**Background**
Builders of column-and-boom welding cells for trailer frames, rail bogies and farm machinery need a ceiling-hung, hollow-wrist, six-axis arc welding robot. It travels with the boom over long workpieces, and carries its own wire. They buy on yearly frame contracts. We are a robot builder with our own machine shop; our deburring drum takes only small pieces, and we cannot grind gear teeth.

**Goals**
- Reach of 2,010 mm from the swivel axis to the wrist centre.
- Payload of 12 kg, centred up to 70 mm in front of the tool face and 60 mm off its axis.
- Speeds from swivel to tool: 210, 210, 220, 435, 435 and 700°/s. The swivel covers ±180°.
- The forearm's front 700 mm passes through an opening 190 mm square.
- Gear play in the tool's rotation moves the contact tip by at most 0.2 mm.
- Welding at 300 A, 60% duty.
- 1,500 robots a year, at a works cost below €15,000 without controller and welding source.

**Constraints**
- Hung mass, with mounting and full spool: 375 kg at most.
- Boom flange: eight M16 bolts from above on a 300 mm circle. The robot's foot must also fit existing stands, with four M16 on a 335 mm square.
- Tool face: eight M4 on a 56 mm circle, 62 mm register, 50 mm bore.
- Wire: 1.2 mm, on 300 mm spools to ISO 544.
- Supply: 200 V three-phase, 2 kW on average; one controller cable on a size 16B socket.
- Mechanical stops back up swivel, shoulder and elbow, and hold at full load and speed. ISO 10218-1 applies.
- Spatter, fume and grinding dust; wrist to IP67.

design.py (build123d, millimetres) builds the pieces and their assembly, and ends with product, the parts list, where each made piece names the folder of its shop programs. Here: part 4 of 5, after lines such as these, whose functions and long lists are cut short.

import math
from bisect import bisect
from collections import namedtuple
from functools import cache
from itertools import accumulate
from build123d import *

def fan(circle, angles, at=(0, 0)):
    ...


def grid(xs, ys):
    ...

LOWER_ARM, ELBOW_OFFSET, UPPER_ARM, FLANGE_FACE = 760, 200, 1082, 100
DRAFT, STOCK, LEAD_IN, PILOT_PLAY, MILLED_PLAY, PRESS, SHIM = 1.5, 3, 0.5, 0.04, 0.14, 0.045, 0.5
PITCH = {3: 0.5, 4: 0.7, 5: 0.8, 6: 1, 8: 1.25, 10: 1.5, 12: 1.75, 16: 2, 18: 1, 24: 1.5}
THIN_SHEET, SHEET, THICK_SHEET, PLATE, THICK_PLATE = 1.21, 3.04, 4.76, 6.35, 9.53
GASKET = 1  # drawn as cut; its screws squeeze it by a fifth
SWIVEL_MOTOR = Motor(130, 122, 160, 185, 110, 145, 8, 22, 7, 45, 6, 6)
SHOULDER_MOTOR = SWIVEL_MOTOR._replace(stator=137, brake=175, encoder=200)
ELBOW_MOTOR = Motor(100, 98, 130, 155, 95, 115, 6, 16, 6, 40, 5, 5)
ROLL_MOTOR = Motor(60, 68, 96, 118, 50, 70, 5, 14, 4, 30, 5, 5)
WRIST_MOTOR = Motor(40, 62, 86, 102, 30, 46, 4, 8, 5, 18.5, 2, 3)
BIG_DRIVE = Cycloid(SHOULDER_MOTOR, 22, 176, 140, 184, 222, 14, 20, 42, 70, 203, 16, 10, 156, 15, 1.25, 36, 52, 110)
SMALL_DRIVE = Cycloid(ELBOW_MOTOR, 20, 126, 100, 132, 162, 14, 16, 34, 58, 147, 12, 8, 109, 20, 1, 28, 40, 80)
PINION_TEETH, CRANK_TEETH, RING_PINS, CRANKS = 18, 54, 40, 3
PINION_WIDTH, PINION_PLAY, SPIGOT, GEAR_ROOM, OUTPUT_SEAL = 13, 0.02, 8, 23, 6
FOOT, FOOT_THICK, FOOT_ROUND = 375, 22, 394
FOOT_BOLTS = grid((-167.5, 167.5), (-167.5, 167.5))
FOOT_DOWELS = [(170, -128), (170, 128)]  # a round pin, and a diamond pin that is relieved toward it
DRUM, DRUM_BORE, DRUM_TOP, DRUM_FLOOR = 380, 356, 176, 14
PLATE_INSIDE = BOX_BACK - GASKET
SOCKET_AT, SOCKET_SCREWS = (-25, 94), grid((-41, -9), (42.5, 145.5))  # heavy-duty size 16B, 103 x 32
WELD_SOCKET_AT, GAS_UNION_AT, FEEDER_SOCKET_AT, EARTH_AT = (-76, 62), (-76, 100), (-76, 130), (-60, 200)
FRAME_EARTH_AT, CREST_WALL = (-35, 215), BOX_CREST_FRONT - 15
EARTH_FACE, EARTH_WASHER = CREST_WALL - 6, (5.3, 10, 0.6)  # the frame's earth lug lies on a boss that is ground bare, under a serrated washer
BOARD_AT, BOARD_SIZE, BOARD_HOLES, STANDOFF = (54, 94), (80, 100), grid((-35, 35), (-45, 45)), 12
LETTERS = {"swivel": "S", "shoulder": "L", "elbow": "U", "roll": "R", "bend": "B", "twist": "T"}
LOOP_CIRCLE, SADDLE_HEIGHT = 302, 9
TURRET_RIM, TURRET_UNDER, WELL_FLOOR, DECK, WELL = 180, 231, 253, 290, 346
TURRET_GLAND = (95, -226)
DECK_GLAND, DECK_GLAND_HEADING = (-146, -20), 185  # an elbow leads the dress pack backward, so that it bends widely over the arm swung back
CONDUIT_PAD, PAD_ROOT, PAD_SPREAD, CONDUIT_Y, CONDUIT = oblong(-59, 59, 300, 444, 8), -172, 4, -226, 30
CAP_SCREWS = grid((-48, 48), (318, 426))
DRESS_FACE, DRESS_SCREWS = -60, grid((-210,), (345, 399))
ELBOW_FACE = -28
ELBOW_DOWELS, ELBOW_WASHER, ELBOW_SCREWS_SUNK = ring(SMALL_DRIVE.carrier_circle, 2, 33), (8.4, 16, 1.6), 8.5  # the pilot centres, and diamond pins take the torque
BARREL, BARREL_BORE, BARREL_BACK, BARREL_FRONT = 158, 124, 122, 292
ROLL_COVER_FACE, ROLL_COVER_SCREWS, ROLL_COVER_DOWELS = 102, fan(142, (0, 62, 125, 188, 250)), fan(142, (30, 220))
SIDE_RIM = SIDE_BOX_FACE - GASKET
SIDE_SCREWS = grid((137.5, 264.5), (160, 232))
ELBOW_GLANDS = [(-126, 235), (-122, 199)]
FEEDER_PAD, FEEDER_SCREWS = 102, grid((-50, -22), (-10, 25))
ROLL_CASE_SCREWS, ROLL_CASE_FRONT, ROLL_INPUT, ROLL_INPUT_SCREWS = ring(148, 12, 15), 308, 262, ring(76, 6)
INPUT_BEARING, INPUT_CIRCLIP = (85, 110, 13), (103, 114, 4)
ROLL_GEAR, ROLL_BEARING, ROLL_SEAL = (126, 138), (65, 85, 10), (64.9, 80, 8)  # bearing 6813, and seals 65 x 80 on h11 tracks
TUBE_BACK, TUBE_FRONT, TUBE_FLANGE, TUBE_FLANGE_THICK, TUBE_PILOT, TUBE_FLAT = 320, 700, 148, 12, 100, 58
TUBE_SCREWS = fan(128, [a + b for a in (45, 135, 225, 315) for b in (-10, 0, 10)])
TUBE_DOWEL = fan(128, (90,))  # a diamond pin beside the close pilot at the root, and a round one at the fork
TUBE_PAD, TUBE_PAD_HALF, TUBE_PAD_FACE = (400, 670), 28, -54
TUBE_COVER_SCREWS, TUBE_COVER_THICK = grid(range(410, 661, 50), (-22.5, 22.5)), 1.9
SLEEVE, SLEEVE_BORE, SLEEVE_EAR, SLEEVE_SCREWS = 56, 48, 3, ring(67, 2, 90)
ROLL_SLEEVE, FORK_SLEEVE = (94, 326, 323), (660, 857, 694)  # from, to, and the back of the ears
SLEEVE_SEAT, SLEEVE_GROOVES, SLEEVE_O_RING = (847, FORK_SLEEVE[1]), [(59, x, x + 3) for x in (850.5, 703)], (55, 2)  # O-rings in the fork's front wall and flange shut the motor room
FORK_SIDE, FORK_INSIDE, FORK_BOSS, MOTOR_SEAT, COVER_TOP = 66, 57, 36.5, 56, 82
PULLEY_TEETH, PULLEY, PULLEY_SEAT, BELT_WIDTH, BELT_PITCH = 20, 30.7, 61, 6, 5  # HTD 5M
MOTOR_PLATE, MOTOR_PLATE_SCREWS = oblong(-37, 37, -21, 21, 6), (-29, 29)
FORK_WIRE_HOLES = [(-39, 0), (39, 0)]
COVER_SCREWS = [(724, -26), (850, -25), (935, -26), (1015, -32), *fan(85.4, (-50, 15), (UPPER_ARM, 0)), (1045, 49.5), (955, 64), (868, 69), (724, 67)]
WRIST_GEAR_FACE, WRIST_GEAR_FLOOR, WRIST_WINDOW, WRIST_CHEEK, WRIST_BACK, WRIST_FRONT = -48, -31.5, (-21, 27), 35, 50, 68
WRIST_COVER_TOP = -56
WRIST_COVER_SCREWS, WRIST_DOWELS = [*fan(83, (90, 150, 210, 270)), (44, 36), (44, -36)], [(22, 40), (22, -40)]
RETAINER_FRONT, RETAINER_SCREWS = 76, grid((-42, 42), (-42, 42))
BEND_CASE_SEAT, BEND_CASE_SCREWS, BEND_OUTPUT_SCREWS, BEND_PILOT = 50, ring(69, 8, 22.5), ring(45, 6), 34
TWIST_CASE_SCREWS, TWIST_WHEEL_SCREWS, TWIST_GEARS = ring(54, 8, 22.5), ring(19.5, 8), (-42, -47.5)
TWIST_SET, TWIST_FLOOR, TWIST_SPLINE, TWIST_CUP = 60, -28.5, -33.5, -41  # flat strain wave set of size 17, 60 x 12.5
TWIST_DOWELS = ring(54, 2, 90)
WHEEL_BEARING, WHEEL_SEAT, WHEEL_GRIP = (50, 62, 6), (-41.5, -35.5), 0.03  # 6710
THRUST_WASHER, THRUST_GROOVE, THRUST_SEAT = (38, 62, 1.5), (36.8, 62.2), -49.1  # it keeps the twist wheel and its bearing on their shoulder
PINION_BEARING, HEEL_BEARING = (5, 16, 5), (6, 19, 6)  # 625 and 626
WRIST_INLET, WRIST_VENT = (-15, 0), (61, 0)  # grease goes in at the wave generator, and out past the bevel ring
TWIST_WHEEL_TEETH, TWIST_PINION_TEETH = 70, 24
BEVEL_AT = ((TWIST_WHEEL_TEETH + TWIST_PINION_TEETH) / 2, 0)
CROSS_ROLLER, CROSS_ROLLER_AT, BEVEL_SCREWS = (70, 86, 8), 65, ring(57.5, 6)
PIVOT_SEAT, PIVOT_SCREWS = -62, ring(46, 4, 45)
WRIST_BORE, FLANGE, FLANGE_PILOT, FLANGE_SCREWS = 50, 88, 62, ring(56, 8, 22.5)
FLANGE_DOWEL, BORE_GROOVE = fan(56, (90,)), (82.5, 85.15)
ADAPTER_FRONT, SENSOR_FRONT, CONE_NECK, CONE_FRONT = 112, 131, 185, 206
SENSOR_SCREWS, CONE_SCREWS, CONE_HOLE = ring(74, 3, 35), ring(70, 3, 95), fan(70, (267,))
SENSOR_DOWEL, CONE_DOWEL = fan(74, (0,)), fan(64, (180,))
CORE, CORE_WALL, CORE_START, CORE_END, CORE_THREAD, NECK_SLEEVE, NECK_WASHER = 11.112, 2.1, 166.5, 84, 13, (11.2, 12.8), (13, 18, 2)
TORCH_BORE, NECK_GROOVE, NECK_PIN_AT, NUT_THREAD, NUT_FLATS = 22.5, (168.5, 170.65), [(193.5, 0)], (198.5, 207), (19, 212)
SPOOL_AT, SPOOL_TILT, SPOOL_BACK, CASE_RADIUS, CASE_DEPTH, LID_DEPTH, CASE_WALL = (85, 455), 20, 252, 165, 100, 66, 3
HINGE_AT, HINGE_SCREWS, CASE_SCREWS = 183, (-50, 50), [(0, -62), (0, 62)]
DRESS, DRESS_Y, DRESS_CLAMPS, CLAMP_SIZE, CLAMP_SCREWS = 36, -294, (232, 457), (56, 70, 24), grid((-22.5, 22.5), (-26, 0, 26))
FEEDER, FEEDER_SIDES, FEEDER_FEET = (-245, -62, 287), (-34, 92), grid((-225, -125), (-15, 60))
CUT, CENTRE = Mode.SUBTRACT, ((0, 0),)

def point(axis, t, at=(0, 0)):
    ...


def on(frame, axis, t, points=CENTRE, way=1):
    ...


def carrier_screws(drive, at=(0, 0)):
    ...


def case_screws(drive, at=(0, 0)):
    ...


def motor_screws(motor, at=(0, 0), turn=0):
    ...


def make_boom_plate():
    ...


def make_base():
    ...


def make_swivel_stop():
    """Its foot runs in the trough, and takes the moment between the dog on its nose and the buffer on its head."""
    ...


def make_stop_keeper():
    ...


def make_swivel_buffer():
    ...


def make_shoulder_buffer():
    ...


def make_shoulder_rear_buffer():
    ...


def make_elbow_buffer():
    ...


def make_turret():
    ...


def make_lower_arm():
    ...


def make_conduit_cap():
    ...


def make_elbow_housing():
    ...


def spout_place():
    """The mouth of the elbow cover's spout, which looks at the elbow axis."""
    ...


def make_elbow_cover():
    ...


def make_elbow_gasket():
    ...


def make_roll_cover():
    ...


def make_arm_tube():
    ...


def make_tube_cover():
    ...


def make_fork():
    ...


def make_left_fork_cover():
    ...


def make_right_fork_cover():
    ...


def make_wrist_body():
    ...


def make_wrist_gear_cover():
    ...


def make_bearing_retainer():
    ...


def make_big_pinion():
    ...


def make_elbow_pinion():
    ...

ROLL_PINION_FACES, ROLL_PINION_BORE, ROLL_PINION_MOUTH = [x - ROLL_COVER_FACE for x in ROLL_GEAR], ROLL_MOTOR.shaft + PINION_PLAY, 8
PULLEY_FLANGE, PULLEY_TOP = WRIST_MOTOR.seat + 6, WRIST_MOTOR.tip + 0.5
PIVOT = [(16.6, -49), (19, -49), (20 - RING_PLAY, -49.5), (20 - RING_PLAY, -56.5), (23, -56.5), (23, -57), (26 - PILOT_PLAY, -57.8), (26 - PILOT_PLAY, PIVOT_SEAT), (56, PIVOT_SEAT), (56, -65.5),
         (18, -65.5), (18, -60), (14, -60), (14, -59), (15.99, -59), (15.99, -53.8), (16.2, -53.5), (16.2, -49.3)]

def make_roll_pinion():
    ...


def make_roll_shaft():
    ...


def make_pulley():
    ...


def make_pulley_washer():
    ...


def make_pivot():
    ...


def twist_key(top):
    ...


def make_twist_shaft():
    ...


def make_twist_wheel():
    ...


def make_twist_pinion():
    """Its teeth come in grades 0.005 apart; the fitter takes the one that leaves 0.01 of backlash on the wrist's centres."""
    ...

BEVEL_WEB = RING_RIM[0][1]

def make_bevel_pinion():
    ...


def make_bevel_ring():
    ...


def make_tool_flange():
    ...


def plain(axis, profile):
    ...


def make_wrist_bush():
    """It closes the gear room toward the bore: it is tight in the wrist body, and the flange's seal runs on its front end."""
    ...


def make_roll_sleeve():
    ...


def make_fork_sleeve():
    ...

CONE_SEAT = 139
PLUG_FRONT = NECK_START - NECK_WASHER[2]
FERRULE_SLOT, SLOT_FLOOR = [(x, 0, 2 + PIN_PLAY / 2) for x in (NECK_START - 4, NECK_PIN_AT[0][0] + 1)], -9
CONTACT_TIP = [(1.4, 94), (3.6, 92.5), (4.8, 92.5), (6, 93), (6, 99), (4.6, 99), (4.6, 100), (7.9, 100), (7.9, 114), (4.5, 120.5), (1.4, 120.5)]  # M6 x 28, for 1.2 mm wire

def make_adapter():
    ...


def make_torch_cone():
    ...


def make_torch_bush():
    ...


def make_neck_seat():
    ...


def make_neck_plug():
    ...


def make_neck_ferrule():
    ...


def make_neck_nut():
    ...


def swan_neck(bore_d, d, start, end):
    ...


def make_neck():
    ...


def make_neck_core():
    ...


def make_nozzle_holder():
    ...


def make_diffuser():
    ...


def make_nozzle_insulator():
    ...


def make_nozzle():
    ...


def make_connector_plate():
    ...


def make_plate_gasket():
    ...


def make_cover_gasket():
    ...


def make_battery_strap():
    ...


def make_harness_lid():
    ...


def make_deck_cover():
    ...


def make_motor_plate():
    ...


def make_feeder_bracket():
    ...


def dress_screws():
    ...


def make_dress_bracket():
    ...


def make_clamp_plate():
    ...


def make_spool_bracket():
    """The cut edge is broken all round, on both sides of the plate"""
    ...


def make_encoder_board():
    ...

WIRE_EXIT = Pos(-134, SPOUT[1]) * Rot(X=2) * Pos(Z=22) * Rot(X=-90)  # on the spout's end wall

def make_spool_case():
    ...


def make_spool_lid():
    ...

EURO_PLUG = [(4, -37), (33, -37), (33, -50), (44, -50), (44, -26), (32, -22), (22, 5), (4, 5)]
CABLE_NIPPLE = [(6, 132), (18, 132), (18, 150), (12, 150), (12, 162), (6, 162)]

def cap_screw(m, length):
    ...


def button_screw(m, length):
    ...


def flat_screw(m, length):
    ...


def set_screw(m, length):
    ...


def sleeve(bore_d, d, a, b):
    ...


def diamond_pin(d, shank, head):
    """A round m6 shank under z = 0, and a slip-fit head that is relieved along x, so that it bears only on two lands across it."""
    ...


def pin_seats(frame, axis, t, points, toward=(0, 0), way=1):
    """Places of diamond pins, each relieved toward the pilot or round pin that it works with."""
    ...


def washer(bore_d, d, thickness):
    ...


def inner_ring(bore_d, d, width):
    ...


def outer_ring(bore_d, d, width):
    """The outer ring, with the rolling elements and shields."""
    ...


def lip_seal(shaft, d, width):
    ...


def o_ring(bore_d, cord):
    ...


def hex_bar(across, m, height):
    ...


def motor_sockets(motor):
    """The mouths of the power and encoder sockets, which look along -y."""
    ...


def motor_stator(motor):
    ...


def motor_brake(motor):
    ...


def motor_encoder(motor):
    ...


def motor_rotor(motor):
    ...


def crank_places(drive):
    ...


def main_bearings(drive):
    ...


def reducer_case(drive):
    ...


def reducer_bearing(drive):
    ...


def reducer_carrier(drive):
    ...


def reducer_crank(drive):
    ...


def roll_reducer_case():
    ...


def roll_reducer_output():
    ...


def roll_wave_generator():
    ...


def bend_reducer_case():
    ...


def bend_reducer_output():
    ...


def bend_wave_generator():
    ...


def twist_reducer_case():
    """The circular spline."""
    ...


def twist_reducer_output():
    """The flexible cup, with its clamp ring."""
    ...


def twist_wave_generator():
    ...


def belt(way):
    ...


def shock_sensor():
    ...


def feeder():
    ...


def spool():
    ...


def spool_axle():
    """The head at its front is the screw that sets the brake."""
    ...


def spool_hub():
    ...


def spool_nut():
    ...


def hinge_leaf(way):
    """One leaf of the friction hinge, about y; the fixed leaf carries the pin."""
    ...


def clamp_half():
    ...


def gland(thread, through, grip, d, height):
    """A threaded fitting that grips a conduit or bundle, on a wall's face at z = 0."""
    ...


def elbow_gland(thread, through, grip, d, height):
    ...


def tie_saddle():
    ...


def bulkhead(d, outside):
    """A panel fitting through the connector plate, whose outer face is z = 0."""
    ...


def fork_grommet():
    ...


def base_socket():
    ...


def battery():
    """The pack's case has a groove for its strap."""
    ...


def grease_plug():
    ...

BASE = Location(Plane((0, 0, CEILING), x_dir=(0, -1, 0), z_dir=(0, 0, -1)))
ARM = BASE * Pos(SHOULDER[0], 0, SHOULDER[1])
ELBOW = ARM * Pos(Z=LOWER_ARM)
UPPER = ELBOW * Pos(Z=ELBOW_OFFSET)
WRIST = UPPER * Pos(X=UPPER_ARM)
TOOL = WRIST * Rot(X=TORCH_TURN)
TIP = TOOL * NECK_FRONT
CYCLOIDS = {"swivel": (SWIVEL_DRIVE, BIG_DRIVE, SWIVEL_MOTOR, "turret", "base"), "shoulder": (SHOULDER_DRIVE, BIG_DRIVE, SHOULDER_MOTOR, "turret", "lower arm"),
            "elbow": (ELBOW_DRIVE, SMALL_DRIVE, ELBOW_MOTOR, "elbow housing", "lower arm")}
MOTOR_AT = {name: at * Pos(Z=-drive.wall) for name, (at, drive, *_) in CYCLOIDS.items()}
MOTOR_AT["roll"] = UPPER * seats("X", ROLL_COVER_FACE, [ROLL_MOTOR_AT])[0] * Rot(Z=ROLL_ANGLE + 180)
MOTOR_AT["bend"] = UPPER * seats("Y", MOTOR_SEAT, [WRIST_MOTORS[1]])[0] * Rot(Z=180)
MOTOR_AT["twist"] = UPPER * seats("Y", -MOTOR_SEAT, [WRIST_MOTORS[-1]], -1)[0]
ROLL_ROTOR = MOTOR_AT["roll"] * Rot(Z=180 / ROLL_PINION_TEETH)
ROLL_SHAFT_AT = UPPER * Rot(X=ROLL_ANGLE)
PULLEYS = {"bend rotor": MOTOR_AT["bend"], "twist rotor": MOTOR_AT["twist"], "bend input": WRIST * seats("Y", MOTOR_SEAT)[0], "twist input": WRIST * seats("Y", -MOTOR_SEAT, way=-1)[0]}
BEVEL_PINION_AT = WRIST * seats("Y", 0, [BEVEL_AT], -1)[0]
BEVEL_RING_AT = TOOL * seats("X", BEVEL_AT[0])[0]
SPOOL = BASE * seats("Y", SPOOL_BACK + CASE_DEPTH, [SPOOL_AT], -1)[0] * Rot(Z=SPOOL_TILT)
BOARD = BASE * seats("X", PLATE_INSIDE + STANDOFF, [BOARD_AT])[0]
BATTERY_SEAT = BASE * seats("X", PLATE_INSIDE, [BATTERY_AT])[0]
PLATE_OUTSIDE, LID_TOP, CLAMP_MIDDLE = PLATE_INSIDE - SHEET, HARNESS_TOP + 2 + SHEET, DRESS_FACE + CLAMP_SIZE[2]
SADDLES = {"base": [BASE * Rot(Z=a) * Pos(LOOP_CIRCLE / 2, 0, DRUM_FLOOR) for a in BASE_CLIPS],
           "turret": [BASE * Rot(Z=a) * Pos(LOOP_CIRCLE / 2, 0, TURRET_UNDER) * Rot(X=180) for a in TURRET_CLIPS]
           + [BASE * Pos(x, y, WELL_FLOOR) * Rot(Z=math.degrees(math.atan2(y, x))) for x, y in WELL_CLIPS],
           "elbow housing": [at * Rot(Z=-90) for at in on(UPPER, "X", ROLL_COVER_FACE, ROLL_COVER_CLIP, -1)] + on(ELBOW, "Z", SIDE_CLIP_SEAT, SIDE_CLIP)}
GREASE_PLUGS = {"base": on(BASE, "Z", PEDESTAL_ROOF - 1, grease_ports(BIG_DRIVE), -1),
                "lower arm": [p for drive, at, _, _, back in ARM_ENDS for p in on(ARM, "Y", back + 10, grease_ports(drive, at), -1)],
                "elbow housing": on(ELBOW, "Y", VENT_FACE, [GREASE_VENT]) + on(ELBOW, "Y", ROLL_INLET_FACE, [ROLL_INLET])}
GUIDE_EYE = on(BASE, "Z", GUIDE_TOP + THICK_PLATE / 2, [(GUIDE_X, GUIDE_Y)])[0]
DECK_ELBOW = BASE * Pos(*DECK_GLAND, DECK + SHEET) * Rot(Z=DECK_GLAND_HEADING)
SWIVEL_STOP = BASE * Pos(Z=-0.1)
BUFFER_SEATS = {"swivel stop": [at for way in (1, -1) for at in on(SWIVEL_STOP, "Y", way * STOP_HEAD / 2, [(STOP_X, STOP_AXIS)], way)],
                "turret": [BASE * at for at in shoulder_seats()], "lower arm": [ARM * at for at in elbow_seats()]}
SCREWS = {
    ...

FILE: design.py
    "Spool case screw": (button_screw, 6, 20, {"turret": on(SPOOL, "Z", CASE_DEPTH - CASE_WALL - 1.6, CASE_SCREWS, -1)}),
    "Spindle screw": (cap_screw, 10, 30, {"turret": on(SPOOL, "Z", CASE_DEPTH + THICK_PLATE)}),
    "Hinge screw": (flat_screw, 3, 8, {body: on(SPOOL, "Z", 0, grid((HINGE_AT + dx,), HINGE_SCREWS), -1) for body, dx in (("turret", -13), ("spool lid", 13))}),
    "Conduit cap screw": (cap_screw, 6, 20, {"lower arm": on(ARM, "Y", CONDUIT_Y - 10, CAP_SCREWS, -1)}),
    "Dress bracket screw": (cap_screw, 8, 20, {"lower arm": on(ARM, "X", DRESS_FACE - PLATE, DRESS_SCREWS, -1)}),
    "Dress clamp screw": (cap_screw, 5, 60, {"lower arm": on(ARM, "X", CLAMP_MIDDLE + CLAMP_SIZE[2] + THICK_SHEET, dress_screws())}),
    "Elbow cover screw": (cap_screw, 5, 20, {"elbow housing": on(ELBOW, "Y", SIDE_RIM - 10, SIDE_SCREWS, -1)}),
    "Roll case screw": (cap_screw, 4, 25, {"elbow housing": on(UPPER, "X", ROLL_CASE_FRONT, ROLL_CASE_SCREWS)}),
    "Roll cover screw": (cap_screw, 5, 30, {"elbow housing": on(UPPER, "X", ROLL_COVER_FACE, ROLL_COVER_SCREWS, -1)}),
    "Roll motor screw": (cap_screw, 5, 16, {"elbow housing": on(MOTOR_AT["roll"], "Z", -6, motor_screws(ROLL_MOTOR), -1)}),
    "Roll pinion screw": (cap_screw, 5, 16, {"roll rotor": on(ROLL_ROTOR, "Z", ROLL_PINION_FACES[1])}),
    "Roll shaft screw": (cap_screw, 3, 12, {"roll shaft": on(ROLL_SHAFT_AT, "X", ROLL_INPUT - 5, ROLL_INPUT_SCREWS, -1)}),
    "Feeder bracket screw": (cap_screw, 6, 16, {"elbow housing": on(ELBOW, "Z", FEEDER_PAD + PLATE, FEEDER_SCREWS)}),
    "Feeder screw": (cap_screw, 6, 16, {"elbow housing": on(ELBOW, "Z", FEEDER_PAD, FEEDER_FEET, -1)}),
    "Sleeve screw": (cap_screw, 3, 10, {"upper arm": on(UPPER, "X", ROLL_SLEEVE[1], SLEEVE_SCREWS) + on(UPPER, "X", FORK_SLEEVE[2], SLEEVE_SCREWS, -1)}),
    "Tube root screw": (cap_screw, 5, 20, {"upper arm": on(UPPER, "X", TUBE_BACK + TUBE_FLANGE_THICK, TUBE_SCREWS)}),
    "Tube cover screw": (cap_screw, 4, 8, {"upper arm": on(UPPER, "Y", TUBE_PAD_FACE - TUBE_COVER_THICK, TUBE_COVER_SCREWS, -1)}),
    "Fork screw": (cap_screw, 5, 20, {"upper arm": on(UPPER, "X", TUBE_FRONT - TUBE_FLANGE_THICK, TUBE_SCREWS, -1)}),
    "Wrist motor screw": (cap_screw, 4, 8, {"upper arm": [p for name in ("bend", "twist") for p in on(MOTOR_AT[name], "Z", SHEET, motor_screws(WRIST_MOTOR)[::2])]}),
    "Motor plate screw": (cap_screw, 4, 10, {"upper arm": [p for name in ("bend", "twist") for p in on(MOTOR_AT[name], "Z", SHEET, grid(MOTOR_PLATE_SCREWS, (0,)))]}),
    "Pulley screw": (button_screw, 3, 8, {body: on(at, "Z", PULLEY_TOP + THIN_SHEET) for body, at in PULLEYS.items()}),
    "Fork cover screw": (cap_screw, 4, 16, {"upper arm": [p for way in (1, -1) for p in on(UPPER, "Y", way * (FORK_SIDE + GASKET + 8), COVER_SCREWS, way)]}),
    "Bend case screw": (cap_screw, 3, 16, {"upper arm": on(WRIST, "Y", BEND_CASE_SEAT + 7, BEND_CASE_SCREWS)}),
    "Pivot screw": (flat_screw, 3, 8, {"upper arm": on(WRIST, "Y", PIVOT[9][1], PIVOT_SCREWS, -1)}),
    "Bend output screw": (button_screw, 4, 14, {"wrist": on(WRIST, "Y", WRIST_WINDOW[1] + 1, BEND_OUTPUT_SCREWS, -1)}),
    "Twist case screw": (button_screw, 3, 12, {"wrist": on(WRIST, "Y", TWIST_SPLINE, TWIST_CASE_SCREWS, -1)}),
    "Twist wheel screw": (flat_screw, 3, 10, {"twist wheel": on(WRIST, "Y", TWIST_GEARS[1], TWIST_WHEEL_SCREWS, -1)}),
    "Gear cover screw": (flat_screw, 3, 16, {"wrist": on(WRIST, "Y", WRIST_COVER_TOP, WRIST_COVER_SCREWS, -1)}),
    "Retainer screw": (cap_screw, 4, 12, {"wrist": on(WRIST, "X", RETAINER_FRONT - 4, RETAINER_SCREWS)}),
    "Bevel ring screw": (cap_screw, 3, 16, {"flange": on(BEVEL_RING_AT, "Z", BEVEL_WEB, BEVEL_SCREWS, -1)}),
    "Adapter screw": (cap_screw, 4, 12, {"flange": on(TOOL, "X", FLANGE_FACE + 6, FLANGE_SCREWS)}),
    "Sensor screw": (cap_screw, 4, 20, {"flange": on(TOOL, "X", ADAPTER_FRONT + 10, SENSOR_SCREWS)}),
    "Cone screw": (cap_screw, 4, 16, {"flange": on(TOOL, "X", CONE_SEAT, CONE_SCREWS)}),
}
COPIES = {}  # piece: the body of each of its copies


def fit(name, piece, places):
    """Copies of a piece, from the place or places that it has on each body."""
    spots = [(body, at) for body, ats in places.items() for at in (ats if isinstance(ats, list) else [ats])]
    COPIES[name] = [body for body, _ in spots]
    return [at * piece for _, at in spots]


def screws(name):
    kind, m, length, places = SCREWS[name]
    return fit(name, kind(m, length), places)


def in_drives(size, side, heights=(0,)):
    """Places along the cycloidal drives of one size, on the "carrier", "case" or "rotor" side."""
    places = {}
    for name, (at, drive, _, carrier, case) in CYCLOIDS.items():
        if drive is size:
            places.setdefault({"carrier": carrier, "case": case, "rotor": f"{name} rotor"}[side], []).extend(at * Pos(Z=z) for z in heights)
    return places


def cranks(size):
    return {f"{name} crank {k + 1}": at * Pos(*p) * Rot(Z=180 / CRANK_TEETH) for name, (at, drive, *_) in CYCLOIDS.items() if drive is size for k, p in enumerate(crank_places(drive))}


if __name__ == "__main__":
    wrist_motors = {"upper arm": [MOTOR_AT["bend"], MOTOR_AT["twist"]]}
    toe_bearing, heel_bearing = (BEVEL_PINION_AT * Pos(Z=z) for z in (-WRIST_GEAR_FLOOR - 5, -WRIST_GEAR_FACE))
    torch_faces = [(FLANGE_FACE, FLANGE_DOWEL), (ADAPTER_FRONT, SENSOR_DOWEL), (SENSOR_FRONT, CONE_DOWEL)]
    assembly = Compound(children=[
        *fit("Boom plate", make_boom_plate(), {"base": BASE}),  # Boom plate
        *fit("Base", make_base(), {"base": BASE}),  # Base
        *fit("Base dowel", sleeve(0, 12, 0, 40), {"base": on(BASE, "Z", -22, FOOT_DOWELS[:1])}),  # Base dowel
        *fit("Base diamond pin", diamond_pin(12, 22, 18), {"base": pin_seats(BASE, "Z", 0, FOOT_DOWELS[1:], FOOT_DOWELS[0])}),  # Base diamond pin
        *fit("Anchor washer", sleeve(17, 30, 0, 3), {"base": on(BASE, "Z", FOOT_THICK - 1, FOOT_BOLTS)}),  # Anchor washer
        *fit("Plate gasket", make_plate_gasket(), {"base": BASE}),  # Plate gasket
        *fit("Connector plate", make_connector_plate(), {"base": BASE}),  # Connector plate
        *fit("Base socket", base_socket(), {"base": BASE}),  # Base socket
        *fit("Welding socket", bulkhead(24, 26), {"base": on(BASE, "X", PLATE_OUTSIDE, [WELD_SOCKET_AT], -1)}),  # Welding socket
        *fit("Gas union", bulkhead(14, 18), {"base": on(BASE, "X", PLATE_OUTSIDE, [GAS_UNION_AT], -1)}),  # Gas union
        *fit("Feeder socket", bulkhead(20, 20), {"base": on(BASE, "X", PLATE_OUTSIDE, [FEEDER_SOCKET_AT], -1)}),  # Feeder socket
        *fit("Locknut M24", hex_bar(30, 24, 4), {"base": on(BASE, "X", PLATE_INSIDE, [WELD_SOCKET_AT])}),  # Locknut M24
        *fit("Locknut M14", hex_bar(17, 14, 4), {"base": on(BASE, "X", PLATE_INSIDE, [GAS_UNION_AT])}),  # Locknut M14
        *fit("Locknut M20", hex_bar(24, 20, 4), {"base": on(BASE, "X", PLATE_INSIDE, [FEEDER_SOCKET_AT])}),  # Locknut M20
        *fit("Socket nut", hex_bar(7, 4, 3.2), {"base": on(BASE, "X", PLATE_INSIDE, SOCKET_SCREWS)}),  # Socket nut
        *fit("Earth nut", hex_bar(8, 5, 4.7), {"base": on(BASE, "X", PLATE_OUTSIDE, [EARTH_AT], -1)}),  # Earth nut
        *fit("Earth washer", washer(*EARTH_WASHER), {"base": on(BASE, "X", EARTH_FACE, [FRAME_EARTH_AT], -1)}),  # Earth washer
        *fit("Standoff", hex_bar(5.5, 3, STANDOFF), {"base": on(BOARD, "Z", -STANDOFF, BOARD_HOLES)}),  # Standoff
        *fit("Encoder board", make_encoder_board(), {"base": BOARD}),  # Encoder board
        *fit("Battery", battery(), {"base": BATTERY_SEAT}),  # Battery
        *fit("Battery strap", make_battery_strap(), {"base": BATTERY_SEAT}),  # Battery strap
        *fit("Tie saddle", tie_saddle(), SADDLES),  # Tie saddle
        *fit("Swivel stop", make_swivel_stop(), {"swivel stop": SWIVEL_STOP}),  # Swivel stop
        *fit("Swivel buffer", make_swivel_buffer(), {"swivel stop": BUFFER_SEATS["swivel stop"]}),  # Swivel buffer
        *fit("Stop keeper", make_stop_keeper(), {"base": BASE}),  # Stop keeper
        *fit("Turret", make_turret(), {"turret": BASE}),  # Turret
        *fit("Harness lid", make_harness_lid(), {"turret": BASE}),  # Harness lid
        *fit("Deck cover", make_deck_cover(), {"turret": BASE}),  # Deck cover
        *fit("Conduit fitting", gland(25, 20, CONDUIT, 37, 14), {"turret": on(BASE, "Z", LID_TOP, [TURRET_GLAND]), "elbow housing": ELBOW * spout_place()}),  # Conduit fitting
        *fit("Locknut M25", hex_bar(30, 25, 4), {"turret": on(BASE, "Z", LID_TOP - SHEET, [TURRET_GLAND], -1)}),  # Locknut M25
        *fit("Dress fitting", elbow_gland(32, 27, DRESS, 42, 20), {"turret": DECK_ELBOW}),  # Dress fitting
        *fit("Locknut M32", hex_bar(36, 32, 4), {"turret": on(BASE, "Z", DECK, [DECK_GLAND], -1)}),  # Locknut M32
        *fit("Shoulder buffer", make_shoulder_buffer(), {"turret": BUFFER_SEATS["turret"][:1]}),  # Shoulder buffer
        *fit("Shoulder rear buffer", make_shoulder_rear_buffer(), {"turret": BUFFER_SEATS["turret"][1:]}),  # Shoulder rear buffer
        *fit("Elbow buffer", make_elbow_buffer(), {"lower arm": BUFFER_SEATS["lower arm"]}),  # Elbow buffer
        *fit("Big reducer case", reducer_case(BIG_DRIVE), in_drives(BIG_DRIVE, "case")),  # Big reducer case
        *fit("Big reducer carrier", reducer_carrier(BIG_DRIVE), in_drives(BIG_DRIVE, "carrier")),  # Big reducer carrier
        *fit("Big reducer main bearing", reducer_bearing(BIG_DRIVE), in_drives(BIG_DRIVE, "case", [a for a, _ in main_bearings(BIG_DRIVE)])),  # Big reducer main bearing
        *fit("Big reducer crank", reducer_crank(BIG_DRIVE), cranks(BIG_DRIVE)),  # Big reducer crank
        *fit("Big reducer output seal", lip_seal(BIG_DRIVE.core, BIG_DRIVE.body - 12, OUTPUT_SEAL), in_drives(BIG_DRIVE, "case", [BIG_DRIVE.neck + 1])),  # Big reducer output seal
        *fit("Big lip seal", lip_seal(BIG_DRIVE.hub, BIG_DRIVE.seal, 7), in_drives(BIG_DRIVE, "carrier", [-SPIGOT])),  # Big lip seal
        *fit("Big O-ring", o_ring(BIG_DRIVE.body - 3.5, 2), in_drives(BIG_DRIVE, "case", [BIG_DRIVE.face + 6])),  # Big O-ring
        *fit("Big pinion", make_big_pinion(), in_drives(BIG_DRIVE, "rotor")),  # Big pinion
        *fit("Elbow reducer case", reducer_case(SMALL_DRIVE), in_drives(SMALL_DRIVE, "case")),  # Elbow reducer case
        *fit("Elbow reducer carrier", reducer_carrier(SMALL_DRIVE), in_drives(SMALL_DRIVE, "carrier")),  # Elbow reducer carrier
        *fit("Elbow reducer main bearing", reducer_bearing(SMALL_DRIVE), in_drives(SMALL_DRIVE, "case", [a for a, _ in main_bearings(SMALL_DRIVE)])),  # Elbow reducer main bearing
        *fit("Elbow reducer crank", reducer_crank(SMALL_DRIVE), cranks(SMALL_DRIVE)),  # Elbow reducer crank
        *fit("Elbow reducer output seal", lip_seal(SMALL_DRIVE.core, SMALL_DRIVE.body - 12, OUTPUT_SEAL), in_drives(SMALL_DRIVE, "case", [SMALL_DRIVE.neck + 1])),  # Elbow reducer output seal
        *fit("Elbow lip seal", lip_seal(SMALL_DRIVE.hub, SMALL_DRIVE.seal, 7), in_drives(SMALL_DRIVE, "carrier", [-SPIGOT])),  # Elbow lip seal
        *fit("Elbow O-ring", o_ring(SMALL_DRIVE.body - 3.5, 2), in_drives(SMALL_DRIVE, "case", [SMALL_DRIVE.face + 6])),  # Elbow O-ring
        *fit("Elbow pinion", make_elbow_pinion(), in_drives(SMALL_DRIVE, "rotor")),  # Elbow pinion
        *fit("Swivel motor stator", motor_stator(SWIVEL_MOTOR), {"turret": MOTOR_AT["swivel"]}),  # Swivel motor stator
        *fit("Swivel motor brake", motor_brake(SWIVEL_MOTOR), {"turret": MOTOR_AT["swivel"]}),  # Swivel motor brake
        *fit("Swivel motor encoder", motor_encoder(SWIVEL_MOTOR), {"turret": MOTOR_AT["swivel"]}),  # Swivel motor encoder
        *fit("Swivel motor rotor", motor_rotor(SWIVEL_MOTOR), {"swivel rotor": MOTOR_AT["swivel"]}),  # Swivel motor rotor
        *fit("Shoulder motor stator", motor_stator(SHOULDER_MOTOR), {"turret": MOTOR_AT["shoulder"]}),  # Shoulder motor stator
        *fit("Shoulder motor brake", motor_brake(SHOULDER_MOTOR), {"turret": MOTOR_AT["shoulder"]}),  # Shoulder motor brake
        *fit("Shoulder motor encoder", motor_encoder(SHOULDER_MOTOR), {"turret": MOTOR_AT["shoulder"]}),  # Shoulder motor encoder
        *fit("Shoulder motor rotor", motor_rotor(SHOULDER_MOTOR), {"shoulder rotor": MOTOR_AT["shoulder"]}),  # Shoulder motor rotor
        *fit("Elbow motor stator", motor_stator(ELBOW_MOTOR), {"elbow housing": MOTOR_AT["elbow"]}),  # Elbow motor stator
        *fit("Elbow motor brake", motor_brake(ELBOW_MOTOR), {"elbow housing": MOTOR_AT["elbow"]}),  # Elbow motor brake
        *fit("Elbow motor encoder", motor_encoder(ELBOW_MOTOR), {"elbow housing": MOTOR_AT["elbow"]}),  # Elbow motor encoder
        *fit("Elbow motor rotor", motor_rotor(ELBOW_MOTOR), {"elbow rotor": MOTOR_AT["elbow"]}),  # Elbow motor rotor
        *fit("Roll motor stator", motor_stator(ROLL_MOTOR), {"elbow housing": MOTOR_AT["roll"]}),  # Roll motor stator
        *fit("Roll motor brake", motor_brake(ROLL_MOTOR), {"elbow housing": MOTOR_AT["roll"]}),  # Roll motor brake
        *fit("Roll motor encoder", motor_encoder(ROLL_MOTOR), {"elbow housing": MOTOR_AT["roll"]}),  # Roll motor encoder
        *fit("Roll motor rotor", motor_rotor(ROLL_MOTOR), {"roll rotor": ROLL_ROTOR}),  # Roll motor rotor
        *fit("Wrist motor stator", motor_stator(WRIST_MOTOR), wrist_motors),  # Wrist motor stator
        *fit("Wrist motor brake", motor_brake(WRIST_MOTOR), wrist_motors),  # Wrist motor brake
        *fit("Wrist motor encoder", motor_encoder(WRIST_MOTOR), wrist_motors),  # Wrist motor encoder
        *fit("Wrist motor rotor", motor_rotor(WRIST_MOTOR), {"bend rotor": MOTOR_AT["bend"], "twist rotor": MOTOR_AT["twist"]}),  # Wrist motor rotor
        *fit("Lower arm", make_lower_arm(), {"lower arm": ARM}),  # Lower arm
        *fit("Conduit cap", make_conduit_cap(), {"lower arm": ARM}),  # Conduit cap
        *fit("Dress bracket", make_dress_bracket(), {"lower arm": ARM}),  # Dress bracket
        *fit("Dress clamp half", clamp_half(), {"lower arm": [p for way in (-1, 1) for p in on(ARM, "X", CLAMP_MIDDLE, grid((DRESS_Y,), DRESS_CLAMPS), way)]}),  # Dress clamp half
        *fit("Clamp plate", make_clamp_plate(), {"lower arm": on(ARM, "X", CLAMP_MIDDLE + CLAMP_SIZE[2], grid((DRESS_Y,), DRESS_CLAMPS))}),  # Clamp plate
        *fit("Elbow housing", make_elbow_housing(), {"elbow housing": ELBOW}),  # Elbow housing
        *fit("Elbow cover", make_elbow_cover(), {"elbow housing": ELBOW}),  # Elbow cover
        *fit("Elbow gasket", make_elbow_gasket(), {"elbow housing": ELBOW}),  # Elbow gasket

        *fit("Elbow gland", gland(25, 20, 12, 30, 20), {"elbow housing": on(ELBOW, "X", 132, ELBOW_GLANDS, -1)}),  # Elbow gland
        *fit("Elbow dowel", diamond_pin(8, 8, 8), {"elbow housing": pin_seats(ELBOW, "Y", ELBOW_FACE, ELBOW_DOWELS, way=-1)}),  # Elbow dowel
        *fit("Elbow carrier washer", washer(*ELBOW_WASHER), {"elbow housing": on(MOTOR_AT["elbow"], "Z", ELBOW_SCREWS_SUNK, carrier_screws(SMALL_DRIVE))}),  # Elbow carrier washer
        *fit("Grease plug", grease_plug(), GREASE_PLUGS),  # Grease plug
        *fit("Feeder bracket", make_feeder_bracket(), {"elbow housing": ELBOW}),  # Feeder bracket
        *fit("Wire feeder", feeder(), {"elbow housing": ELBOW}),  # Wire feeder
        *fit("Euro plug", plain("X", EURO_PLUG), {"elbow housing": UPPER}),  # Euro plug
        *fit("Roll cover", make_roll_cover(), {"elbow housing": UPPER}),  # Roll cover
        *fit("Roll cover dowel", sleeve(0, 4, 0, 16), {"elbow housing": on(UPPER, "X", BARREL_BACK - 9, ROLL_COVER_DOWELS)}),  # Roll cover dowel
        *fit("Roll pinion", make_roll_pinion(), {"roll rotor": ROLL_ROTOR}),  # Roll pinion
        *fit("Roll shaft", make_roll_shaft(), {"roll shaft": ROLL_SHAFT_AT}),  # Roll shaft
        *fit("Roll bearing inner ring", inner_ring(*ROLL_BEARING), {"roll shaft": on(UPPER, "X", BARREL_BACK - 10)}),  # Roll bearing inner ring
        *fit("Roll bearing outer ring", outer_ring(*ROLL_BEARING), {"elbow housing": on(UPPER, "X", BARREL_BACK - 10)}),  # Roll bearing outer ring
        *fit("Roll reducer case", roll_reducer_case(), {"elbow housing": UPPER}),  # Roll reducer case
        *fit("Roll reducer output", roll_reducer_output(), {"upper arm": UPPER}),  # Roll reducer output
        *fit("Roll wave generator", roll_wave_generator(), {"roll shaft": ROLL_SHAFT_AT}),  # Roll wave generator
        *fit("Input bearing inner ring", inner_ring(*INPUT_BEARING), {"roll shaft": on(UPPER, "X", ROLL_INPUT)}),  # Input bearing inner ring
        *fit("Input bearing outer ring", outer_ring(*INPUT_BEARING), {"elbow housing": on(UPPER, "X", ROLL_INPUT)}),  # Input bearing outer ring
        *fit("Input circlip", washer(*INPUT_CIRCLIP), {"elbow housing": on(UPPER, "X", ROLL_INPUT, way=-1)}),  # Input circlip
        *fit("Roll reducer bore seal", lip_seal(*ROLL_SEAL), {"upper arm": on(UPPER, "X", 304.5, way=-1)}),  # Roll reducer bore seal
        *fit("Roll shaft seal", lip_seal(*ROLL_SEAL), {"elbow housing": on(UPPER, "X", ROLL_COVER_FACE)}),  # Roll shaft seal
        *fit("Roll sleeve", make_roll_sleeve(), {"upper arm": UPPER}),  # Roll sleeve
        *fit("Tube diamond pin", diamond_pin(5, 6, 6), {"upper arm": pin_seats(UPPER, "X", TUBE_BACK, TUBE_DOWEL, way=-1)}),  # Tube diamond pin
        *fit("Tube dowel", sleeve(0, 5, 0, 12), {"upper arm": on(UPPER, "X", TUBE_FRONT - 6, TUBE_DOWEL)}),  # Tube dowel
        *fit("Arm tube", make_arm_tube(), {"upper arm": UPPER}),  # Arm tube
        *fit("Tube cover", make_tube_cover(), {"upper arm": UPPER}),  # Tube cover
        *fit("Fork", make_fork(), {"upper arm": UPPER}),  # Fork
        *fit("Fork sleeve", make_fork_sleeve(), {"upper arm": UPPER}),  # Fork sleeve
        *fit("Sleeve O-ring", o_ring(*SLEEVE_O_RING), {"upper arm": [at for _, a, b in SLEEVE_GROOVES for at in on(UPPER, "X", (a + b) / 2)]}),  # Sleeve O-ring
        *fit("Fork grommet", fork_grommet(), {"upper arm": on(UPPER, "X", TUBE_FRONT - 3, FORK_WIRE_HOLES)}),  # Fork grommet
        *fit("Left fork cover", make_left_fork_cover(), {"upper arm": UPPER}),  # Left fork cover
        *fit("Right fork cover", make_right_fork_cover(), {"upper arm": UPPER}),  # Right fork cover
        *fit("Cover gasket", make_cover_gasket(), {"upper arm": [UPPER * Pos(Y=y) for y in (FORK_SIDE, -FORK_SIDE - GASKET)]}),  # Cover gasket
        *fit("Motor plate", make_motor_plate(), wrist_motors),  # Motor plate
        *fit("Pulley", make_pulley(), PULLEYS),  # Pulley
        *fit("Pulley washer", make_pulley_washer(), PULLEYS),  # Pulley washer
        *fit("Bend belt", belt(1), {"upper arm": UPPER}),  # Bend belt
        *fit("Twist belt", belt(-1), {"upper arm": UPPER}),  # Twist belt
        *fit("Bend reducer case", bend_reducer_case(), {"upper arm": WRIST}),  # Bend reducer case
        *fit("Bend reducer output", bend_reducer_output(), {"wrist": WRIST}),  # Bend reducer output
        *fit("Bend wave generator", bend_wave_generator(), {"bend input": PULLEYS["bend input"]}),  # Bend wave generator
        *fit("Pivot", make_pivot(), {"upper arm": WRIST}),  # Pivot
        *fit("Pivot bearing inner ring", inner_ring(20, 32, 7), {"upper arm": on(WRIST, "Y", WRIST_COVER_TOP)}),  # Pivot bearing inner ring
        *fit("Pivot bearing outer ring", outer_ring(20, 32, 7), {"wrist": on(WRIST, "Y", WRIST_COVER_TOP)}),  # Pivot bearing outer ring
        *fit("Shaft bearing inner ring", inner_ring(8, 16, 5), {"twist input": on(WRIST, "Y", -59)}),  # Shaft bearing inner ring
        *fit("Shaft bearing outer ring", outer_ring(8, 16, 5), {"upper arm": on(WRIST, "Y", -59)}),  # Shaft bearing outer ring
        *fit("Twist shaft", make_twist_shaft(), {"twist input": WRIST}),  # Twist shaft
        *fit("Pulley spacer", washer(8.1, 10, 2), {"twist input": on(WRIST, "Y", -PULLEY_SEAT)}),  # Pulley spacer
        *fit("Twist key", twist_key(4.8), {"twist input": WRIST}),  # Twist key
        *fit("Wrist body", make_wrist_body(), {"wrist": WRIST}),  # Wrist body
        *fit("Wrist gear cover", make_wrist_gear_cover(), {"wrist": WRIST}),  # Wrist gear cover
        *fit("Gear cover dowel", sleeve(0, 3, 0, 10), {"wrist": on(WRIST, "Y", WRIST_GEAR_FACE - 5, WRIST_DOWELS)}),  # Gear cover dowel
        *fit("Twist reducer case", twist_reducer_case(), {"wrist": WRIST}),  # Twist reducer case
        *fit("Twist reducer output", twist_reducer_output(), {"twist wheel": WRIST}),  # Twist reducer output
        *fit("Twist wave generator", twist_wave_generator(), {"twist input": WRIST}),  # Twist wave generator
        *fit("Generator bearing inner ring", inner_ring(*PINION_BEARING), {"twist input": on(WRIST, "Y", TWIST_FLOOR)}),  # Generator bearing inner ring
        *fit("Generator bearing outer ring", outer_ring(*PINION_BEARING), {"wrist": on(WRIST, "Y", TWIST_FLOOR)}),  # Generator bearing outer ring
        *fit("Twist case dowel", sleeve(0, 3, 0, 8), {"wrist": on(WRIST, "Y", TWIST_FLOOR - 4, TWIST_DOWELS)}),  # Twist case dowel
        *fit("Thrust washer", washer(*THRUST_WASHER), {"wrist": on(WRIST, "Y", THRUST_SEAT)}),  # Thrust washer
        *fit("Wrist grease plug", set_screw(6, 6), {"wrist": on(WRIST, "Y", WRIST_WINDOW[0], [WRIST_INLET]) + on(WRIST, "Z", 51, [WRIST_VENT])}),  # Wrist grease plug
        *fit("Wheel bearing inner ring", inner_ring(*WHEEL_BEARING), {"twist wheel": on(WRIST, "Y", WHEEL_SEAT[0])}),  # Wheel bearing inner ring
        *fit("Wheel bearing outer ring", outer_ring(*WHEEL_BEARING), {"wrist": on(WRIST, "Y", WHEEL_SEAT[0])}),  # Wheel bearing outer ring
        *fit("Pinion shim", washer(5.05, 8, SHIM), {"twist pinion": on(WRIST, "Y", WRIST_GEAR_FLOOR - SHIM, [BEVEL_AT])}),  # Pinion shim
        *fit("Heel shim", washer(6.05, 10, SHIM), {"twist pinion": on(WRIST, "Y", WRIST_GEAR_FACE, [BEVEL_AT])}),  # Heel shim
        *fit("Wrist bush", make_wrist_bush(), {"wrist": WRIST}),  # Wrist bush
        *fit("Bore seal", o_ring(49.3, 2), {"flange": on(WRIST, "X", sum(BORE_GROOVE) / 2)}),  # Bore seal
        *fit("Ring shim", sleeve(70.1, 75, 0, SHIM), {"flange": on(WRIST, "X", CROSS_ROLLER_AT - SHIM)}),  # Ring shim
        *fit("Twist wheel", make_twist_wheel(), {"twist wheel": WRIST}),  # Twist wheel
        *fit("Twist pinion", make_twist_pinion(), {"twist pinion": WRIST * Pos(X=BEVEL_AT[0]) * Rot(Y=180 / TWIST_PINION_TEETH)}),  # Twist pinion
        *fit("Bevel pinion", make_bevel_pinion(), {"twist pinion": BEVEL_PINION_AT}),  # Bevel pinion
        *fit("Pinion bearing inner ring", inner_ring(*PINION_BEARING), {"twist pinion": toe_bearing}),  # Pinion bearing inner ring
        *fit("Pinion bearing outer ring", outer_ring(*PINION_BEARING), {"wrist": toe_bearing}),  # Pinion bearing outer ring
        *fit("Heel bearing inner ring", inner_ring(*HEEL_BEARING), {"twist pinion": heel_bearing}),  # Heel bearing inner ring
        *fit("Heel bearing outer ring", outer_ring(*HEEL_BEARING), {"wrist": heel_bearing}),  # Heel bearing outer ring
        *fit("Bevel ring", make_bevel_ring(), {"flange": BEVEL_RING_AT}),  # Bevel ring
        *fit("Flange bearing inner ring", inner_ring(*CROSS_ROLLER), {"flange": on(WRIST, "X", CROSS_ROLLER_AT)}),  # Flange bearing inner ring
        *fit("Flange bearing outer ring", outer_ring(*CROSS_ROLLER), {"wrist": on(WRIST, "X", CROSS_ROLLER_AT)}),  # Flange bearing outer ring
        *fit("Flange seal", lip_seal(75, 81, 2.8), {"wrist": on(WRIST, "X", RETAINER_FRONT, way=-1)}),  # Flange seal
        *fit("Bearing retainer", make_bearing_retainer(), {"wrist": WRIST}),  # Bearing retainer
        *fit("Tool flange", make_tool_flange(), {"flange": TOOL}),  # Tool flange
        *fit("Adapter", make_adapter(), {"flange": TOOL}),  # Adapter
        *fit("Adapter insert", sleeve(4, 6, -10, 0), {"flange": on(TOOL, "X", ADAPTER_FRONT - 0.5, SENSOR_SCREWS)}),  # Adapter insert
        *fit("Torch dowel", sleeve(0, 4, 0, 12), {"flange": [at for x, pin in torch_faces for at in on(TOOL, "X", x - 6, pin)]}),  # Torch dowel
        *fit("Shock sensor", shock_sensor(), {"flange": TOOL}),  # Shock sensor
        *fit("Torch cone", make_torch_cone(), {"flange": TOOL}),  # Torch cone
        *fit("Torch bush", make_torch_bush(), {"flange": TOOL}),  # Torch bush
        *fit("Neck seat", make_neck_seat(), {"flange": TOOL}),  # Neck seat
        *fit("Cable nipple", plain("X", CABLE_NIPPLE), {"flange": TOOL}),  # Cable nipple
        *fit("Bush pin", sleeve(0, 4, 0, 8), {"flange": on(TOOL, "Y", SLOT_FLOOR - 0.3, NECK_PIN_AT, -1)}),  # Bush pin
        *fit("Neck O-ring", o_ring(10.8, 1.5), {"flange": on(TOOL, "X", sum(NECK_GROOVE) / 2)}),  # Neck O-ring
        *fit("Neck", make_neck(), {"flange": TOOL}),  # Neck
        *fit("Neck core", make_neck_core(), {"flange": TOOL}),  # Neck core
        *fit("Neck sleeve", swan_neck(*NECK_SLEEVE, PLUG_FRONT, CORE_END), {"flange": TOOL}),  # Neck sleeve
        *fit("Neck plug", make_neck_plug(), {"flange": TOOL}),  # Neck plug
        *fit("Neck washer", washer(*NECK_WASHER), {"flange": on(TOOL, "X", PLUG_FRONT)}),  # Neck washer
        *fit("Neck ferrule", make_neck_ferrule(), {"flange": TOOL}),  # Neck ferrule
        *fit("Neck nut", make_neck_nut(), {"flange": TOOL}),  # Neck nut
        *fit("Nozzle holder", make_nozzle_holder(), {"flange": TIP}),  # Nozzle holder
        *fit("Diffuser", make_diffuser(), {"flange": TIP}),  # Diffuser
        *fit("Contact tip", plain("Z", CONTACT_TIP), {"flange": TIP}),  # Contact tip
        *fit("Nozzle insulator", make_nozzle_insulator(), {"flange": TIP}),  # Nozzle insulator
        *fit("Nozzle", make_nozzle(), {"flange": TIP}),  # Nozzle
        *fit("Spool bracket", make_spool_bracket(), {"turret": BASE}),  # Spool bracket
        *fit("Spool case", make_spool_case(), {"turret": SPOOL}),  # Spool case
        *fit("Wire gland", gland(12, 5, 5, 17, 14), {"turret": [SPOOL * WIRE_EXIT, GUIDE_EYE]}),  # Wire gland
        *fit("Locknut M12", hex_bar(17, 12, 4), {"turret": on(SPOOL * WIRE_EXIT, "Z", -CASE_WALL, way=-1)}),  # Locknut M12
        *fit("Case washer", sleeve(6.4, 18, 0, 1.6), {"turret": on(SPOOL, "Z", CASE_DEPTH - CASE_WALL, CASE_SCREWS, -1)}),  # Case washer
        *fit("Case nut", hex_bar(10, 6, 5.2), {"turret": on(SPOOL, "Z", CASE_DEPTH + THICK_PLATE, CASE_SCREWS)}),  # Case nut
        *fit("Spool lid", make_spool_lid(), {"spool lid": SPOOL * Pos(X=2 * HINGE_AT)}),  # Spool lid
        *fit("Hinge fixed leaf", hinge_leaf(-1), {"turret": SPOOL * Pos(X=HINGE_AT)}),  # Hinge fixed leaf
        *fit("Hinge moving leaf", hinge_leaf(1), {"spool lid": SPOOL * Pos(X=HINGE_AT)}),  # Hinge moving leaf
        *fit("Hinge nut", hex_bar(5.5, 3, 2.4), {body: [at * Pos(Z=-CASE_WALL - 4.4) for at in ats] for body, ats in SCREWS["Hinge screw"][3].items()}),  # Hinge nut
        *fit("Spool hub axle", spool_axle(), {"turret": SPOOL}),  # Spool hub axle
        *fit("Spool hub", spool_hub(), {"spool": SPOOL}),  # Spool hub
        *fit("Spool hub nut", spool_nut(), {"spool": SPOOL}),  # Spool hub nut
        *fit("Wire spool", spool(), {"spool": SPOOL}),  # Wire spool
        *screws("Swivel case screw"),  # Swivel case screw
        *screws("Swivel carrier screw"),  # Swivel carrier screw
        *screws("Swivel motor screw"),  # Swivel motor screw
        *screws("Swivel pinion screw"),  # Swivel pinion screw
        *screws("Shoulder case screw"),  # Shoulder case screw
        *screws("Shoulder carrier screw"),  # Shoulder carrier screw
        *screws("Shoulder motor screw"),  # Shoulder motor screw
        *screws("Shoulder pinion screw"),  # Shoulder pinion screw
        *screws("Elbow case screw"),  # Elbow case screw
        *screws("Elbow carrier screw"),  # Elbow carrier screw
        *screws("Elbow motor screw"),  # Elbow motor screw
        *screws("Elbow pinion screw"),  # Elbow pinion screw
        *screws("Anchor bolt"),  # Anchor bolt
        *screws("Connector plate screw"),  # Connector plate screw
        *screws("Socket screw"),  # Socket screw
        *screws("Standoff screw"),  # Standoff screw
        *screws("Board screw"),  # Board screw
        *screws("Strap screw"),  # Strap screw
        *screws("Earth screw"),  # Earth screw
        *screws("Frame earth screw"),  # Frame earth screw
        *screws("Keeper screw"),  # Keeper screw
        *screws("Swivel buffer screw"),  # Swivel buffer screw
        *screws("Shoulder buffer screw"),  # Shoulder buffer screw
        *screws("Shoulder rear buffer screw"),  # Shoulder rear buffer screw
        *screws("Elbow buffer screw"),  # Elbow buffer screw
        *screws("Harness lid screw"),  # Harness lid screw
        *screws("Deck screw"),  # Deck screw
        *screws("Blanking screw"),  # Blanking screw
        *screws("Spool bracket screw"),  # Spool bracket screw
        *screws("Spool case screw"),  # Spool case screw
        *screws("Spindle screw"),  # Spindle screw
        *screws("Hinge screw"),  # Hinge screw
        *screws("Conduit cap screw"),  # Conduit cap screw
        *screws("Dress bracket screw"),  # Dress bracket screw
        *screws("Dress clamp screw"),  # Dress clamp screw
        *screws("Elbow cover screw"),  # Elbow cover screw
        *screws("Roll case screw"),  # Roll case screw
        *screws("Roll cover screw"),  # Roll cover screw
        *screws("Roll motor screw"),  # Roll motor screw
        *screws("Roll pinion screw"),  # Roll pinion screw
        *screws("Roll shaft screw"),  # Roll shaft screw
        *screws("Feeder bracket screw"),  # Feeder bracket screw
        *screws("Feeder screw"),  # Feeder screw
        *screws("Sleeve screw"),  # Sleeve screw
        *screws("Tube root screw"),  # Tube root screw
        *screws("Tube cover screw"),  # Tube cover screw
        *screws("Fork screw"),  # Fork screw
        *screws("Wrist motor screw"),  # Wrist motor screw
        *screws("Motor plate screw"),  # Motor plate screw
        *screws("Pulley screw"),  # Pulley screw
        *screws("Fork cover screw"),  # Fork cover screw
        *screws("Bend case screw"),  # Bend case screw
        *screws("Pivot screw"),  # Pivot screw
        *screws("Bend output screw"),  # Bend output screw
        *screws("Twist case screw"),  # Twist case screw
        *screws("Twist wheel screw"),  # Twist wheel screw
        *screws("Gear cover screw"),  # Gear cover screw
        *screws("Retainer screw"),  # Retainer screw
        *screws("Bevel ring screw"),  # Bevel ring screw
        *screws("Adapter screw"),  # Adapter screw
        *screws("Sensor screw"),  # Sensor screw
        *screws("Cone screw"),  # Cone screw
    ])

    def all_of(*names):
        return [f"{name}-{k + 1}" for name in names for k in range(len(COPIES[name]))]

    def share(name, k, of=2):
        """The copies of a piece that go to the k-th of its uses."""
        each = len(COPIES[name]) // of
        return all_of(name)[k * each:(k + 1) * each]

    def made(material, finish, *names, **more):
        return {name: {"folder": name.lower().replace(" ", "_"), "material": material, "finish": finish, **more} for name in names}

    def bought(what, finish, grams, material="steel", **more):
        return {"bought": what, "finish": finish, "material": material, "grams": grams, **more}

    def threads(axis, m, a, b, points=CENTRE, male=False, pitch=None):
        return [{"male": male, "d": m, "pitch": pitch or PITCH[m], "from": point(axis, a, p), "to": point(axis, b, p)} for p in points]

    def motor_pieces(name, motor, rating, grams):
        what = (f"AC servo motor 200 V {rating}, to {4500 if motor.side >= 100 else 6000} rpm, with shaft seal, 24 V spring-applied brake and absolute encoder; "
                f"short robot type, built to order {motor.encoder} long with a keyed shaft {motor.shaft}x{motor.tip}" + " and a tapped flange" * (motor is WRIST_MOTOR))
        flange = threads("Z", motor.screw, 0, -7, motor_screws(motor)[::2]) if motor is WRIST_MOTOR else []
        return {f"{name} motor stator": bought(what, "black paint", round(0.58 * grams), threads=flange),
                f"{name} motor rotor": bought(what, "steel", round(0.24 * grams), threads=threads("Z", motor.end_screw, motor.tip, motor.tip - 3 * motor.end_screw)),
                f"{name} motor brake": bought(what, "black paint", round(0.15 * grams)), f"{name} motor encoder": bought(what, "black plastic", round(0.03 * grams))}

    def reducer_pieces(name, drive, rating, grams):
        what = f"two-stage cycloidal reducer 120:1, {rating} N m, with main bearings and a radial shaft seal at its output"
        return {f"{name} reducer case": bought(what, "blackened steel", round(0.38 * grams), threads=threads("Z", drive.screw, drive.face, drive.back, case_screws(drive))),
                f"{name} reducer carrier": bought(what, "steel", round(0.42 * grams), threads=threads("Z", drive.screw, 0, drive.neck, carrier_screws(drive))),
                f"{name} reducer main bearing": bought(what, "steel", round(0.055 * grams)), f"{name} reducer crank": bought(what, "steel", round(0.03 * grams)),
                f"{name} reducer output seal": bought(what, "black rubber", round(0.003 * grams), "rubber FKM"),
                f"{name} lip seal": bought(f"radial shaft seal {drive.hub}x{drive.seal}x7", "black rubber", 12, "rubber FKM"),
                f"{name} O-ring": {"bought": f"ORING {drive.body - 3.5:g}x2", "material": "rubber NBR"}}

    def put(copies, way, travel):
        return {"put": all_of(copies) if copies in list(COPIES) else [copies] if isinstance(copies, str) else copies, "from": way, "travel": travel}

    def drive_in(name, k=0, of=1):
        _, _, length, places = SCREWS[name]
        heads = [at for ats in places.values() for at in ats]
        return put(share(name, k, of), heads[k * len(heads) // of].z_axis.direction, length + 5)

    def from_the_side(name, heads, lift):
        """Each copy comes in toward the middle of its pattern, and then goes down its own axis."""
        middle = sum((at.position for at in heads), Vector()) / len(heads)
        return [{"put": [copy], "path": [at.z_axis.direction * lift, (at.position - middle).normalized() * 40]} for copy, at in zip(all_of(name), heads)]

    def drive_from_the_side(name):
        _, _, length, places = SCREWS[name]
        return from_the_side(name, *places.values(), length + 2)

    def group(name, first, *steps):
        return {"group": name, "steps": [{"put": [first] if isinstance(first, str) else first}, *steps]}

    def buffer_steps(name, body):
        cups = all_of(f"{name} buffer")
        return [step for k, at in enumerate(BUFFER_SEATS[body]) for step in (put(cups[k], at.z_axis.direction, 20), drive_in(f"{name} buffer screw", k, 2) | {"travel": 60})]

    def bearing(name):
        return all_of(f"{name} bearing inner ring", f"{name} bearing outer ring")

    def motor_unit(name, k=1):
        return [f"{name} motor {part}-{k}" for part in ("stator", "rotor", "brake", "encoder")]

    def reducer_group(name, size, k, of):
        way = CYCLOIDS[name][0].z_axis.direction
        return group(f"{name} reducer", [c for part in ("case", "carrier", "main bearing", "crank", "output seal") for c in share(f"{size} reducer {part}", k, of)],
                     put(share(f"{size} lip seal", k, of), -way, 20), put(share(f"{size} O-ring", k, of), way, 50))

    def motor_steps(name, pinion):
        way, title = CYCLOIDS[name][0].z_axis.direction, name.capitalize()
        return [group(f"{name} motor", motor_unit(title), put(pinion, way, 50), drive_in(f"{title} pinion screw")), put(f"@{name} motor", -way, 400), drive_in(f"{title} motor screw")]

    def hinge(name, parent, frame, axis, moves=None, **more):
        return {"name": name, "type": "hinge", "on": parent, "moves": moves or name, "at": frame.position, "axis": axis, **more}

    def couple(follows, drive, ratio, a, b, **more):
        return {"follows": follows, "drive": drive, "ratio": ratio, "between": [a, b], **more}

    def spot(frame, *xyz):
        return (frame * Pos(*xyz)).position

    def led(frame, *points):
        return [spot(frame, *p) for p in points]

    def end(copy, by, frame, at, out, **more):
        return {"on": copy, "by": by, "at": spot(frame, *at), "out": out, **more}

    def held(copy, frame, at, along):
        return {"by": copy, "at": spot(frame, *at), "along": along}

    def breakout(frame, at, along):
        return {"at": spot(frame, *at), "along": along}

    def tied(k, d):
        saddle = [at for ats in SADDLES.values() for at in ats][k - 1]
        return {"tie": f"Tie saddle-{k}", "at": spot(saddle, 0, 0, SADDLE_HEIGHT + d / 2), "along": saddle.y_axis.direction}

    def rolling_loop(way, d):
        """From the saddle on the drum's floor round the pedestal, up in a U, and back to the saddle under the turret."""
        low, high = DRUM_FLOOR + SADDLE_HEIGHT + d / 2, TURRET_UNDER - SADDLE_HEIGHT - d / 2
        stations = [(115, low), (85, low), (55, low), (27, low + 25), (16, (low + high) / 2), (27, high - 25), (55, high), (85, high), (120, high)]
        return [spot(BASE, *fan(LOOP_CIRCLE, (way * a,))[0], z) for a, z in stations]

    def motor_ends(joint):
        name, k, motor = MOTORS[joint]
        plugs = WRIST_PLUGS.values() if motor is WRIST_MOTOR else ("M23 6" if motor.side > 100 else "M17 6", "M12 8")
        at = MOTOR_AT[joint]
        return {f"{LETTERS[joint]} {use}": end(f"{name} motor {part}-{k}", plug, at, mouth, -at.y_axis.direction, row=at.x_axis.direction, keyed="coded and labelled",
                                               fitted_in_place=joint in ("elbow", "roll"), **({"after": f"Motor plate-{k}"} if motor is WRIST_MOTOR else {}))
                for use, part, plug, mouth in zip(("power", "encoder"), ("encoder" if motor is WRIST_MOTOR else "stator", "encoder"), plugs, motor_sockets(motor))}

    def motor_cores(axis, amps):
        return [(f"{axis}_U", "red", amps), (f"{axis}_V", "white", amps), (f"{axis}_W", "blue", amps), ("PE", "green-yellow", 0), (f"{axis}_BRAKE", "black", 0.5), ("BRAKE_0V", "grey", 0.5)]

    def motor_wires(k, axis, gauge, amps):
        return [[net, f"controller.{6 * k + pin}", f"{axis} power.{pin}", f"AWG{24 if 'BRAKE' in net else gauge} PTFE 600 V {colour}", load]
                for pin, (net, colour, load) in enumerate(motor_cores(axis, amps), 1)]

    def cable(kind, d, a, b, cores, first=1):
        return {"kind": kind, "d": d, "from": a, "to": b, "cores": [[net, str(first + k), str(k + 1), "screen" if net == "FG" else COLOURS[k], amps] for k, (net, amps) in enumerate(cores)]}

    def motor_cable(axis, section, d, amps, a, b, first=1):
        """Beyond the turret the cores have a jacket, as they slide in the conduit and beside the torch cable."""
        return {"kind": f"6x{section} PTFE 600 V robot cable", "d": d, "from": a, "to": b,
                "cores": [[net, str(first + k), str(k + 1), colour, load] for k, (net, colour, load) in enumerate(motor_cores(axis, amps))]}

    def data_pair(axis):
        return [(f"{axis}_DP", 0.02), (f"{axis}_DN", 0.02)]
